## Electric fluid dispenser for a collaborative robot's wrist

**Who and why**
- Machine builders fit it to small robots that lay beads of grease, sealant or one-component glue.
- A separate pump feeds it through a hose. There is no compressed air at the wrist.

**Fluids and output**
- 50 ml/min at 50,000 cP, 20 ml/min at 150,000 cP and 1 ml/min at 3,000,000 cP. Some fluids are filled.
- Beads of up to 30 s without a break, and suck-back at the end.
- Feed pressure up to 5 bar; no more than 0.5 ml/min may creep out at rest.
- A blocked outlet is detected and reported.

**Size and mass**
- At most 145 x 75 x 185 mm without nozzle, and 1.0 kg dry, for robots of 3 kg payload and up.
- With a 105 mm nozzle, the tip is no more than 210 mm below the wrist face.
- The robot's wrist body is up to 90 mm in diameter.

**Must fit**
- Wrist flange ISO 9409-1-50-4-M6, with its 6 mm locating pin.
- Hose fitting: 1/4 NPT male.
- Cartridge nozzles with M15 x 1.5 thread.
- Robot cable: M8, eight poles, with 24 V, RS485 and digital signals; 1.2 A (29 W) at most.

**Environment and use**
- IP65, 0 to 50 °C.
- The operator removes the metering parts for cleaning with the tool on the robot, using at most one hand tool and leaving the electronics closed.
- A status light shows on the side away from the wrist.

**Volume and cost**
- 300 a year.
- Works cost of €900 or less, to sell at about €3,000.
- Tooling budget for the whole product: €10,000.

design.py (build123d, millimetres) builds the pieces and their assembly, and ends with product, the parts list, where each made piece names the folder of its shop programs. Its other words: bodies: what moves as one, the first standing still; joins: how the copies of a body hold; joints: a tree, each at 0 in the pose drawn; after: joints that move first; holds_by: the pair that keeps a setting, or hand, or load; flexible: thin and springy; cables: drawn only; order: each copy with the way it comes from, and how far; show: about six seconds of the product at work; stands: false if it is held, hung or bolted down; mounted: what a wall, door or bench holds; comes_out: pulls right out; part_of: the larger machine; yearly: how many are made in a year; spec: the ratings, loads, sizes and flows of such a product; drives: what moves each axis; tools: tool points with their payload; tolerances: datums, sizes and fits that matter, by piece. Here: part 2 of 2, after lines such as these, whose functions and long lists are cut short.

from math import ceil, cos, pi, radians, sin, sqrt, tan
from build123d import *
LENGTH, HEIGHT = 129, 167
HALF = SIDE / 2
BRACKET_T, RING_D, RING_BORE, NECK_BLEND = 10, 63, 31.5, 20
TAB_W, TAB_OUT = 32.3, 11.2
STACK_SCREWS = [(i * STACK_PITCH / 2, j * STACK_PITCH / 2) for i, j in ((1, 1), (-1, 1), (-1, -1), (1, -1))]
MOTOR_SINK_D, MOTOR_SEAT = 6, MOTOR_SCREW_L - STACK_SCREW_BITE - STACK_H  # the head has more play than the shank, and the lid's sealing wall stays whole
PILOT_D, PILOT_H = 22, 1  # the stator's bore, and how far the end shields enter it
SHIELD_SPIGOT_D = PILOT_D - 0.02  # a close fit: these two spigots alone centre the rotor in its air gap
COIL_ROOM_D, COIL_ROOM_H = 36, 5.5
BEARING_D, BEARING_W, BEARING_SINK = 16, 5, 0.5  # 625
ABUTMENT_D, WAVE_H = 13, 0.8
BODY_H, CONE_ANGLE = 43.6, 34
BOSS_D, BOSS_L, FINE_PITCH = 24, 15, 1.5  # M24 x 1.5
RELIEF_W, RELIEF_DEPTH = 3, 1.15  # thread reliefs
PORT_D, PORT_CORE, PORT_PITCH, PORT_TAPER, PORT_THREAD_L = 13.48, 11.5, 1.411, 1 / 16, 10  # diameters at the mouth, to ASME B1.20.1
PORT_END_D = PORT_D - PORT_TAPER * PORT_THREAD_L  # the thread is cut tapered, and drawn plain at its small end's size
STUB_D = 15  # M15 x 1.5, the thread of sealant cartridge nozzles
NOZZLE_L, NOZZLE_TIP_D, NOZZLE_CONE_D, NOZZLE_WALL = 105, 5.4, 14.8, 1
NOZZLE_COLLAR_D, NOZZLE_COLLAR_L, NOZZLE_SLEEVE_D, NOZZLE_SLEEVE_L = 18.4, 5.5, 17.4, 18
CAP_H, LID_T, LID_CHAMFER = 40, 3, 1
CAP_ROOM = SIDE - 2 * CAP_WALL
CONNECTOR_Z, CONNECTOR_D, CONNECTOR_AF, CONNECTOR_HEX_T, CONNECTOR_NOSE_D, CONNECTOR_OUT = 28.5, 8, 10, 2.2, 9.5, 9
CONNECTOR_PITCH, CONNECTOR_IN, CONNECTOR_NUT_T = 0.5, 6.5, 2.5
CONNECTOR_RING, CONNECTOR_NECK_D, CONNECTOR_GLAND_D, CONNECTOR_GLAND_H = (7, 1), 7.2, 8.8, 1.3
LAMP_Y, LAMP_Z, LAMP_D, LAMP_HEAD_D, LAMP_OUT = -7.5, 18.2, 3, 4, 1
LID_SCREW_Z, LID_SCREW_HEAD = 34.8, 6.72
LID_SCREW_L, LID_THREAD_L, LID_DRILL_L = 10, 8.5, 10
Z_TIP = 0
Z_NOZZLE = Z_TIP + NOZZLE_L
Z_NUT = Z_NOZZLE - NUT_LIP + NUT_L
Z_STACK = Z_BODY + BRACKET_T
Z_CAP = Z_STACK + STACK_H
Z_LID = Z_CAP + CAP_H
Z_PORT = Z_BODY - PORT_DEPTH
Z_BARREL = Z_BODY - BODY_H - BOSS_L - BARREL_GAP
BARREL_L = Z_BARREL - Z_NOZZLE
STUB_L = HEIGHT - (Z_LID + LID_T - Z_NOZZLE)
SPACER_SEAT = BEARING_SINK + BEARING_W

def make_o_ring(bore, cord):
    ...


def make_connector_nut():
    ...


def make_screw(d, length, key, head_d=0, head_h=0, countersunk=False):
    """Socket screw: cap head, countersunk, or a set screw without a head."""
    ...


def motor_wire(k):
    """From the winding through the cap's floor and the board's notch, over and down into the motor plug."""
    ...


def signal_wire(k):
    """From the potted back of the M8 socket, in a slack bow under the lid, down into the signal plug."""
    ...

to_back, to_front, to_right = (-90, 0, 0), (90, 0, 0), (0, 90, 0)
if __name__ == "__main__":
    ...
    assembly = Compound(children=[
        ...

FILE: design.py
        Location((0, HALF - CONNECTOR_GLAND_H / 2, Z_CAP + CONNECTOR_Z), to_back) * make_o_ring(*CONNECTOR_RING),  # Connector O-ring-1
        Location((0, CAP_ROOM / 2, Z_CAP + CONNECTOR_Z), to_front) * make_connector_nut(),  # Connector nut-1
        Location((HALF, 0, Z_CAP + LID_SCREW_Z), to_right) * make_screw(3, LID_SCREW_L, 2, LID_SCREW_HEAD, countersunk=True),  # Lid screw-1
    ])

ALUMINIUM = {"material": "aluminium 6061-T6", "finish": "matt anodised aluminium"}
MOTOR = "frameless hybrid stepper motor NEMA 17, two phases, 1.8 deg, 1.2 A, 0.5 N m"
ABOVE, BELOW = [0, 0, 1], [0, 0, -1]
BARREL_OFF = 42  # the barrel is then clear of the auger
NUT_OFF = 360 * BARREL_OFF / FINE_PITCH


def thread(male, d, pitch, start, end):
    return {"male": male, "d": d, "pitch": pitch, "from": start, "to": end}


product = {
    "name": "High-viscosity auger dispenser for a collaborative robot",
    "yearly": 300,
    "pieces": {
        "Bracket": {"folder": "bracket", **ALUMINIUM},
        "Pump body": {"folder": "pump_body", **ALUMINIUM,
                      "threads": [thread(True, BOSS_D, FINE_PITCH, [0, 0, -BODY_H - RELIEF_W], [0, 0, -BODY_H - BOSS_L])]},
        "Inlet block": {"folder": "inlet_block", **ALUMINIUM,
                        "threads": [thread(False, PORT_END_D, PORT_PITCH, [0, 0, -TAB_OUT], [0, 0, PORT_THREAD_L - TAB_OUT])]},
        "Cap": {"folder": "cap", **ALUMINIUM},
        "Knurled nut": {"folder": "knurled_nut", **ALUMINIUM, "threads": [thread(False, BOSS_D, FINE_PITCH, [0, 0, 0], [0, 0, -BOSS_L])]},
        "Barrel": {"folder": "barrel", **ALUMINIUM,
                   "threads": [thread(True, STUB_D, FINE_PITCH, [0, 0, -BARREL_L - RELIEF_W], [0, 0, -BARREL_L - STUB_L])]},
        "Bearing spacer": {"folder": "bearing_spacer", **ALUMINIUM},
        "Auger": {"folder": "auger", "material": "stainless steel 420", "finish": "stainless steel"},
        "Drive shaft": {"folder": "drive_shaft", "material": "stainless steel 303", "finish": "stainless steel"},
        "Magnet holder": {"folder": "magnet_holder", "material": "brass C360", "finish": "brass"},
        "Lid": {"folder": "lid", "material": "acetal (POM)", "finish": "black plastic"},
        "Board carrier": {"folder": "board_carrier", "material": "PA12", "finish": "white plastic"},
        "Control board": {"folder": "control_board", "material": "FR4", "finish": "green plastic"},
        "Thermal pad": {"folder": "thermal_pad", "material": "silicone", "finish": "#7fa6c9 rubber"},  # ceramic-filled, 3 W/m K
        "Label": {"folder": "label", "material": "PET", "finish": "#d0d2d4 plastic"},
        # The stack is impregnated and painted, which seals its laminations; the poles' teeth are drawn plain
        "Motor stator": {"bought": MOTOR, "material": "steel", "finish": "black paint", "grams": 205},
        "Motor winding": {"bought": MOTOR, "material": "copper", "finish": "copper", "grams": 50},
        "Motor rotor": {"bought": MOTOR, "material": "steel", "finish": "steel", "grams": 84},
        # All three are 2RS, with rubbing seals: they close the motor against the weep hole
        "Motor bearing inner ring": {"bought": "BEARING 625"},
        "Motor bearing outer ring": {"bought": "BEARING 625"},
        "Shaft bearing inner ring": {"bought": "BEARING 6800"},
        "Shaft bearing outer ring": {"bought": "BEARING 6800"},
        # Its waves go from 1.5 free to 0.8 fitted, and take up 0.4 either way; it is drawn as a plain ring
        "Wave washer": {"bought": "wave spring washer 15.8 x 12 x 0.15, free height 1.5, for a 16 mm bearing seat", "material": "spring steel", "finish": "blackened steel",
                        "grams": 0.1, "flexible": True},
        "Magnet": {"bought": "MAGNET 6x2.5"},
        "Lip seal": {"bought": "rotary shaft seal 8 x 14 x 4, sprung PTFE lip in a stainless case", "material": "PTFE", "finish": "#c9b27c plastic",
                     "grams": 0.8, "flexible": True},
        "Stator O-ring": {"bought": "ORING 36x1", "material": "rubber NBR"},
        "Fluid O-ring": {"bought": "ORING 16x1.5", "material": "rubber FKM"},
        "Bearing O-ring": {"bought": "ORING 16x1.5", "material": "rubber FKM"},
        "Barrel O-ring": {"bought": "ORING 14x1.5", "material": "rubber FKM"},
        "Connector O-ring": {"bought": "ORING 7x1", "material": "rubber NBR"},
        "Lid O-ring": {"bought": "O-ring 42 x 1.5 NBR", "material": "rubber NBR", "finish": "black rubber", "grams": 0.3},
        "Nozzle": {"bought": "cartridge nozzle M15 x 1.5, 105 mm, polyethylene", "material": "HDPE", "finish": "#d3dae3 plastic", "grams": 3.5,
                   "threads": [thread(False, STUB_D, FINE_PITCH, [0, 0, 0], [0, 0, NOZZLE_WALL - NOZZLE_SLEEVE_L])]},
        "M8 connector": {"bought": "M8 panel socket, 8 poles, 30 V 1.5 A, IP67, with leads", "material": "brass", "finish": "chrome", "grams": 6,
                         "threads": [thread(True, CONNECTOR_D, CONNECTOR_PITCH, [0, 0, -CONNECTOR_GLAND_H], [0, 0, -CONNECTOR_IN])]},
        "Connector nut": {"bought": "panel nut M8 x 0.5, 10 across flats", "material": "brass", "finish": "chrome", "grams": 0.8,
                          "threads": [thread(False, CONNECTOR_D, CONNECTOR_PITCH, [0, 0, 0], [0, 0, CONNECTOR_NUT_T])]},
        "Light pipe": {"bought": "press-fit light pipe 3 mm with ring barbs, right-angle entry", "material": "PC", "finish": "#35e03a plastic", "grams": 0.1},
        "Phase socket": {"bought": "JST B4B-PH-SM4-TB header, 4 ways, 2 A", "material": "PA6", "finish": "#e8e0c8 plastic", "grams": 0.5},
        "Phase plug": {"bought": "JST PHR-4 crimp plug, 4 ways, 2 A", "material": "PA6", "finish": "white plastic", "grams": 0.3},
        "Signal socket": {"bought": "JST BM08B-GHS-TBT header, 8 ways, 1 A a way", "material": "PA6", "finish": "#e8e0c8 plastic", "grams": 0.3},
        "Signal plug": {"bought": "JST GHR-08V-S crimp plug, 8 ways, 1 A a way", "material": "PA6", "finish": "white plastic", "grams": 0.2},
        # Headed screws that go into metal are bought with a locking patch
        "Stack screw": {"bought": "ISO4762 M3x30", "finish": "stainless steel"},
        "Inlet screw": {"bought": "ISO4762 M6x16", "finish": "stainless steel"},
        "Board screw": {"bought": "ISO4762 M2.5x8", "finish": "stainless steel"},
        # Class 45H, at 1.5 N m; the two on the motor's flats get thread locker, and the third is slackened to draw the auger
        "Set screw": {"bought": "ISO4026 M4x4", "finish": "zinc steel"},
        # These two pass the cap's wall: they are the sealing kind, with a captive O-ring under the head
        "Motor screw": {"bought": "ISO4762 M3x40", "finish": "stainless steel"},
        "Lid screw": {"bought": "ISO10642 M3x10", "material": "stainless steel 304", "finish": "blackened steel"},
    },
    "bodies": {
        "frame": ["Bracket-1"],
        "auger": ["Motor rotor-1", "Motor bearing inner ring-1", "Motor bearing inner ring-2", "Magnet holder-1", "Magnet-1",
                  "Drive shaft-1", "Shaft bearing inner ring-1", "Set screw-1", "Set screw-2", "Set screw-3", "Auger-1"],
        "nut": ["Knurled nut-1"],
        "barrel": ["Barrel-1", "Barrel O-ring-1"],
        "nozzle": ["Nozzle-1"],
    },
    "joins": [
        ["Label-1", "Bracket-1", "glue"],
        ["Bearing spacer-1", "Bracket-1", "glue"],  # retaining compound, with the flange seated; it also seals the coil room
        ["Motor bearing inner ring-1", "Motor rotor-1", "press"],
        ["Motor bearing inner ring-2", "Motor rotor-1", "press"],
        ["Shaft bearing inner ring-1", "Drive shaft-1", "press"],
        ["Magnet holder-1", "Motor rotor-1", "glue"],
        ["Magnet-1", "Magnet holder-1", "glue"],
        ["Lip seal-1", "Pump body-1", "press"],
        ["Light pipe-1", "Cap-1", "press"],
        ["Phase socket-1", "Control board-1", "solder"],
        ["Signal socket-1", "Control board-1", "solder"],
        ["Phase plug-1", "Phase socket-1", "press"],  # a friction lock that unplugs by hand
        ["Signal plug-1", "Signal socket-1", "press"],  # a latch that unplugs by hand
    ],
    "joints": [
        {"name": "auger", "type": "hinge", "on": "frame", "moves": "auger", "at": [0, 0, Z_STACK], "axis": BELOW},
        # Nut, barrel and nozzle come off by hand, to clean the pump; a key through the weep hole then frees the auger.
        # The nut leaves its thread after ten turns and slides the rest of the way
        {"name": "nut", "type": "screw", "on": "frame", "moves": "nut", "at": [0, 0, Z_NUT], "axis": BELOW, "pitch": FINE_PITCH,
         "range": [0, NUT_OFF], "comes_out": True},
        {"name": "barrel", "type": "slide", "on": "frame", "moves": "barrel", "at": [0, 0, Z_BARREL], "axis": BELOW,
         "range": [0, BARREL_OFF], "after": {"nut": NUT_OFF}, "comes_out": True, "holds_by": ["Barrel O-ring-1", "Pump body-1"]},
        {"name": "nozzle", "type": "screw", "on": "barrel", "moves": "nozzle", "at": [0, 0, Z_NOZZLE], "axis": BELOW, "pitch": FINE_PITCH,
         "range": [0, 9 * 360], "comes_out": True},
    ],
    # Direct drive. The auger's channel, 15 mm2 in section, delivers about 0.19 ml a turn.
    # Duty, at 0.8 A a phase and at most 14 W: 300 rpm (58 ml a minute) in 50,000 cP takes 0.17 N m; 120 rpm in 150,000 cP or 6 rpm in 3,000,000 cP, 0.2 N m.
    # At 1.2 A the motor holds 0.5 N m, and gives 0.4 up to 150 rpm (18 W) and 0.3 at 300 rpm (23 W).
    # The controller limits it to 0.8 A: two thirds of these torques, and 25 bar at a stall. The drive's figures below are the motor's own, at 1.2 A.
    # A blocked tip at that duty adds 15 bar and a quarter to the torque; the encoder reads this as lag, and the controller stops.
    # Barrel, nut and thrust bearing are sized for the 38 bar of a stall at full current. The throwaway nozzle should give way first;
    # this is to be tested, and the thrust bearing checked for dents.
    # The channel is open, as in all auger valves, so the feed is set to the fluid: 0.25 bar at 150,000 cP, 5 bar from 3,000,000 cP.
    # At most 0.4 ml a minute then creeps through at rest, and none of a paste whose yield stress is over 600 Pa for each bar of feed.
    "drives": [{"joint": "auger", "by": ["Motor stator-1", "Motor rotor-1"], "rated": 0.4, "peak": 0.5, "speed": 1800, "brake": False}],
    "tools": [{"on": "Nozzle-1", "at": [0, 0, Z_TIP], "payload_kg": 0.1}],  # an estimate for its fluid and the hose's end; it carries no work
    # 24 V: from the wrist on M8 pins 5 and 8, 0.6 A nominal, 1.2 A at most; two wires a pole to J1, then fuse F1, polarity diode D1, surge diode D2.
    # D2 clamps at 45 V; the rail's capacitors bear 50 V, U1 60 V and U2 65 V. C1 bears 1.8 A of ripple, against 0.5 A from the chopper.
    # 3.3 V: from step-down converter U1, 0.6 A available, 0.08 A drawn.
    # Motor: driver U2 (DRV8461, set over SPI, 0.8 A rms a phase at most) through J2 and the four phase wires. It has no brake and no fan.
    # Encoder: U5 (MT6701) under the board, over the magnet, read by controller U3 over I2C; it needs no cable.
    # RS485: M8 pins 1 and 2 through J1 to U4. Run and reverse: M8 pins 6 and 7 through J1 and clamped dividers to U3.
    # The wrist's two outputs are set to source current. M8 pins 3 and 4 are free: a jam is reported over RS485.
    # Stop: the robot's stop button removes the wrist's 24 V; a pull-down keeps the driver off until U3 enables it.
    "cables": [*map(motor_wire, range(4)), *map(signal_wire, range(8))],
    "order": [
        {"put": ["Bracket-1"]},
        {"put": ["Bearing spacer-1"], "from": BELOW, "travel": 20},
        {"put": ["Stator O-ring-1"], "from": ABOVE, "travel": 15},
        {"put": ["Motor stator-1", "Motor winding-1"], "from": ABOVE, "travel": 20},
        {"group": "rotor", "steps": [
            {"put": ["Motor rotor-1"]},
            {"put": ["Motor bearing inner ring-1", "Motor bearing outer ring-1"], "from": BELOW, "travel": 25},
            {"put": ["Motor bearing inner ring-2", "Motor bearing outer ring-2"], "from": ABOVE, "travel": 15},
            {"put": ["Magnet holder-1"], "from": ABOVE, "travel": 10},
            {"put": ["Magnet-1"], "from": ABOVE, "travel": 10}]},
        {"put": ["@rotor"], "from": ABOVE, "travel": 60},
        {"put": ["Wave washer-1", "Stator O-ring-2"], "from": ABOVE, "travel": 20},
        {"put": ["Cap-1"], "from": ABOVE, "travel": 25},
        {"put": [f"Motor screw-{k}" for k in (1, 2, 3, 4)], "from": ABOVE, "travel": 80},
        {"group": "shaft", "steps": [
            {"put": ["Drive shaft-1"]},
            {"put": ["Shaft bearing inner ring-1", "Shaft bearing outer ring-1"], "from": ABOVE, "travel": 12}]},
        {"put": ["@shaft"], "from": BELOW, "travel": 20},
        {"put": ["Bearing O-ring-1"], "from": BELOW, "travel": 20},
        {"put": ["Set screw-1"], "from": [1, 0, 0], "travel": 25},
        {"put": ["Set screw-2"], "from": [0, 1, 0], "travel": 25},
        # Only started here; it is tightened through the weep hole once the auger is in
        {"put": ["Set screw-3"], "from": [-1, 0, 0], "travel": 25},
        {"group": "pump", "steps": [
            {"put": ["Pump body-1"]},
            {"put": ["Lip seal-1"], "from": BELOW, "travel": 50},
            {"put": ["Fluid O-ring-1"], "from": [0, -1, 0], "travel": 10}]},
        {"put": ["@pump"], "from": BELOW, "travel": 35},
        {"put": [f"Stack screw-{k}" for k in (1, 2, 3, 4)], "from": BELOW, "travel": 70},
        {"put": ["Inlet block-1"], "from": [0, -1, 0], "travel": 25},
        {"put": ["Inlet screw-1", "Inlet screw-2"], "from": ABOVE, "travel": 95},
        {"put": ["Board carrier-1", "Thermal pad-1"], "from": ABOVE, "travel": 35},
        {"group": "board", "steps": [
            {"put": ["Control board-1"]},
            {"put": ["Phase socket-1", "Signal socket-1"], "from": ABOVE, "travel": 10}]},
        {"put": ["@board"], "from": ABOVE, "travel": 35},
        {"put": ["Board screw-1", "Board screw-2"], "from": ABOVE, "travel": 40},
        {"put": ["Light pipe-1"], "from": [1, 0, 0], "travel": 12},
        # The connector's leads pass hole and nut with bare crimp contacts; a spanner reaches the nut through the open top
        {"group": "connector", "steps": [
            {"put": ["M8 connector-1"]},
            {"put": ["Connector O-ring-1"], "from": [0, -1, 0], "travel": 10}]},
        {"put": ["@connector"], "from": [0, 1, 0], "travel": 15},
        {"put": ["Connector nut-1"], "path": [[0, -5, 0], [0, 0, 20]]},
        # The contacts are clicked into the signal plug above the rim; the phase plug comes on its wires through the cap's floor
        {"put": ["Phase plug-1", "Signal plug-1"], "from": ABOVE, "travel": 30},
        {"group": "lid", "steps": [
            {"put": ["Lid-1"]},
            {"put": ["Lid O-ring-1"], "from": BELOW, "travel": 12}]},
        {"put": ["@lid"], "from": ABOVE, "travel": 30},
        {"put": ["Lid screw-1"], "from": [1, 0, 0], "travel": 15},
        {"put": ["Auger-1"], "from": BELOW, "travel": 60},
        {"group": "barrel", "steps": [
            {"put": ["Barrel-1"]},
            {"put": ["Barrel O-ring-1"], "from": ABOVE, "travel": 10}]},
        {"put": ["@barrel"], "from": BELOW, "travel": BARREL_OFF},
        {"put": ["Knurled nut-1"], "from": BELOW, "travel": 45},
        {"put": ["Nozzle-1"], "from": BELOW, "travel": 20},
        {"put": ["Label-1"], "from": BELOW, "travel": 20},
    ],
    "show": [
        {"light": True, "seconds": 0.3},
        {"move": {"auger": 1080}, "seconds": 1.2, "steady": True},
        {"move": {"auger": 900}, "seconds": 0.3},
        {"move": {"nut": NUT_OFF, "barrel": BARREL_OFF}, "seconds": 1.2},
        {"move": {"auger": 2160}, "seconds": 2.2, "steady": True},
        {"move": {"nut": 0, "barrel": 0}, "seconds": 1.2},
    ],
    # Each end shield's spigot and bearing seat are cut in one set-up and held close, so that the rotor clears the stator
    "tolerances": {
        "Bearing spacer": {"datums": [[(ABUTMENT_D + BEARING_D) / 4, 0, BRACKET_T + PILOT_H - SPACER_SEAT], [SHIELD_SPIGOT_D / 2, 0, BRACKET_T / 2]],
                           "features": [{"at": [SHIELD_SPIGOT_D / 2, 0, BRACKET_T / 2], "size": "h6"},
                                        {"at": [BEARING_D / 2, 0, BRACKET_T - BEARING_W / 2], "size": "H7", "position": 0.02}]},
        "Cap": {"datums": [[HALF - 1, 0, 0], [SHIELD_SPIGOT_D / 2, 0, COIL_ROOM_H / 2], [*STACK_SCREWS[0], MOTOR_SEAT / 2]],
                "features": [{"at": [SHIELD_SPIGOT_D / 2, 0, COIL_ROOM_H / 2], "size": "h7"},
                             {"at": [BEARING_D / 2, 0, BEARING_W / 2], "size": "H7", "position": 0.02}]},
    },
    "stands": False,
    "mounted": ["Bracket-1"],
    "part_of": "collaborative robot",
    "spec": {
        "size": [LENGTH + LAMP_OUT, HALF + TAB_OUT + RING_D / 2, Z_LID + LID_T],
        "grams": 890,
        "mates": [["Bracket-1", "PCD 50"], ["Inlet block-1", "NPT 1/4"], ["Barrel-1", "M15x1.5"]],
        "volts": 24, "watts": 29, "ip": 65,
        "loads": [{"in": "Pump body-1", "bar": 5}, {"in": "Barrel-1", "bar": 38}, {"joint": "auger", "newton_metres": 0.5}],
        "flows": [{"of": "grease", "bar": 5, "in": [0, 1 - HALF - TAB_OUT, Z_PORT], "out": [0, 0, Z_TIP + 1], "bore": 2}],
    },
}
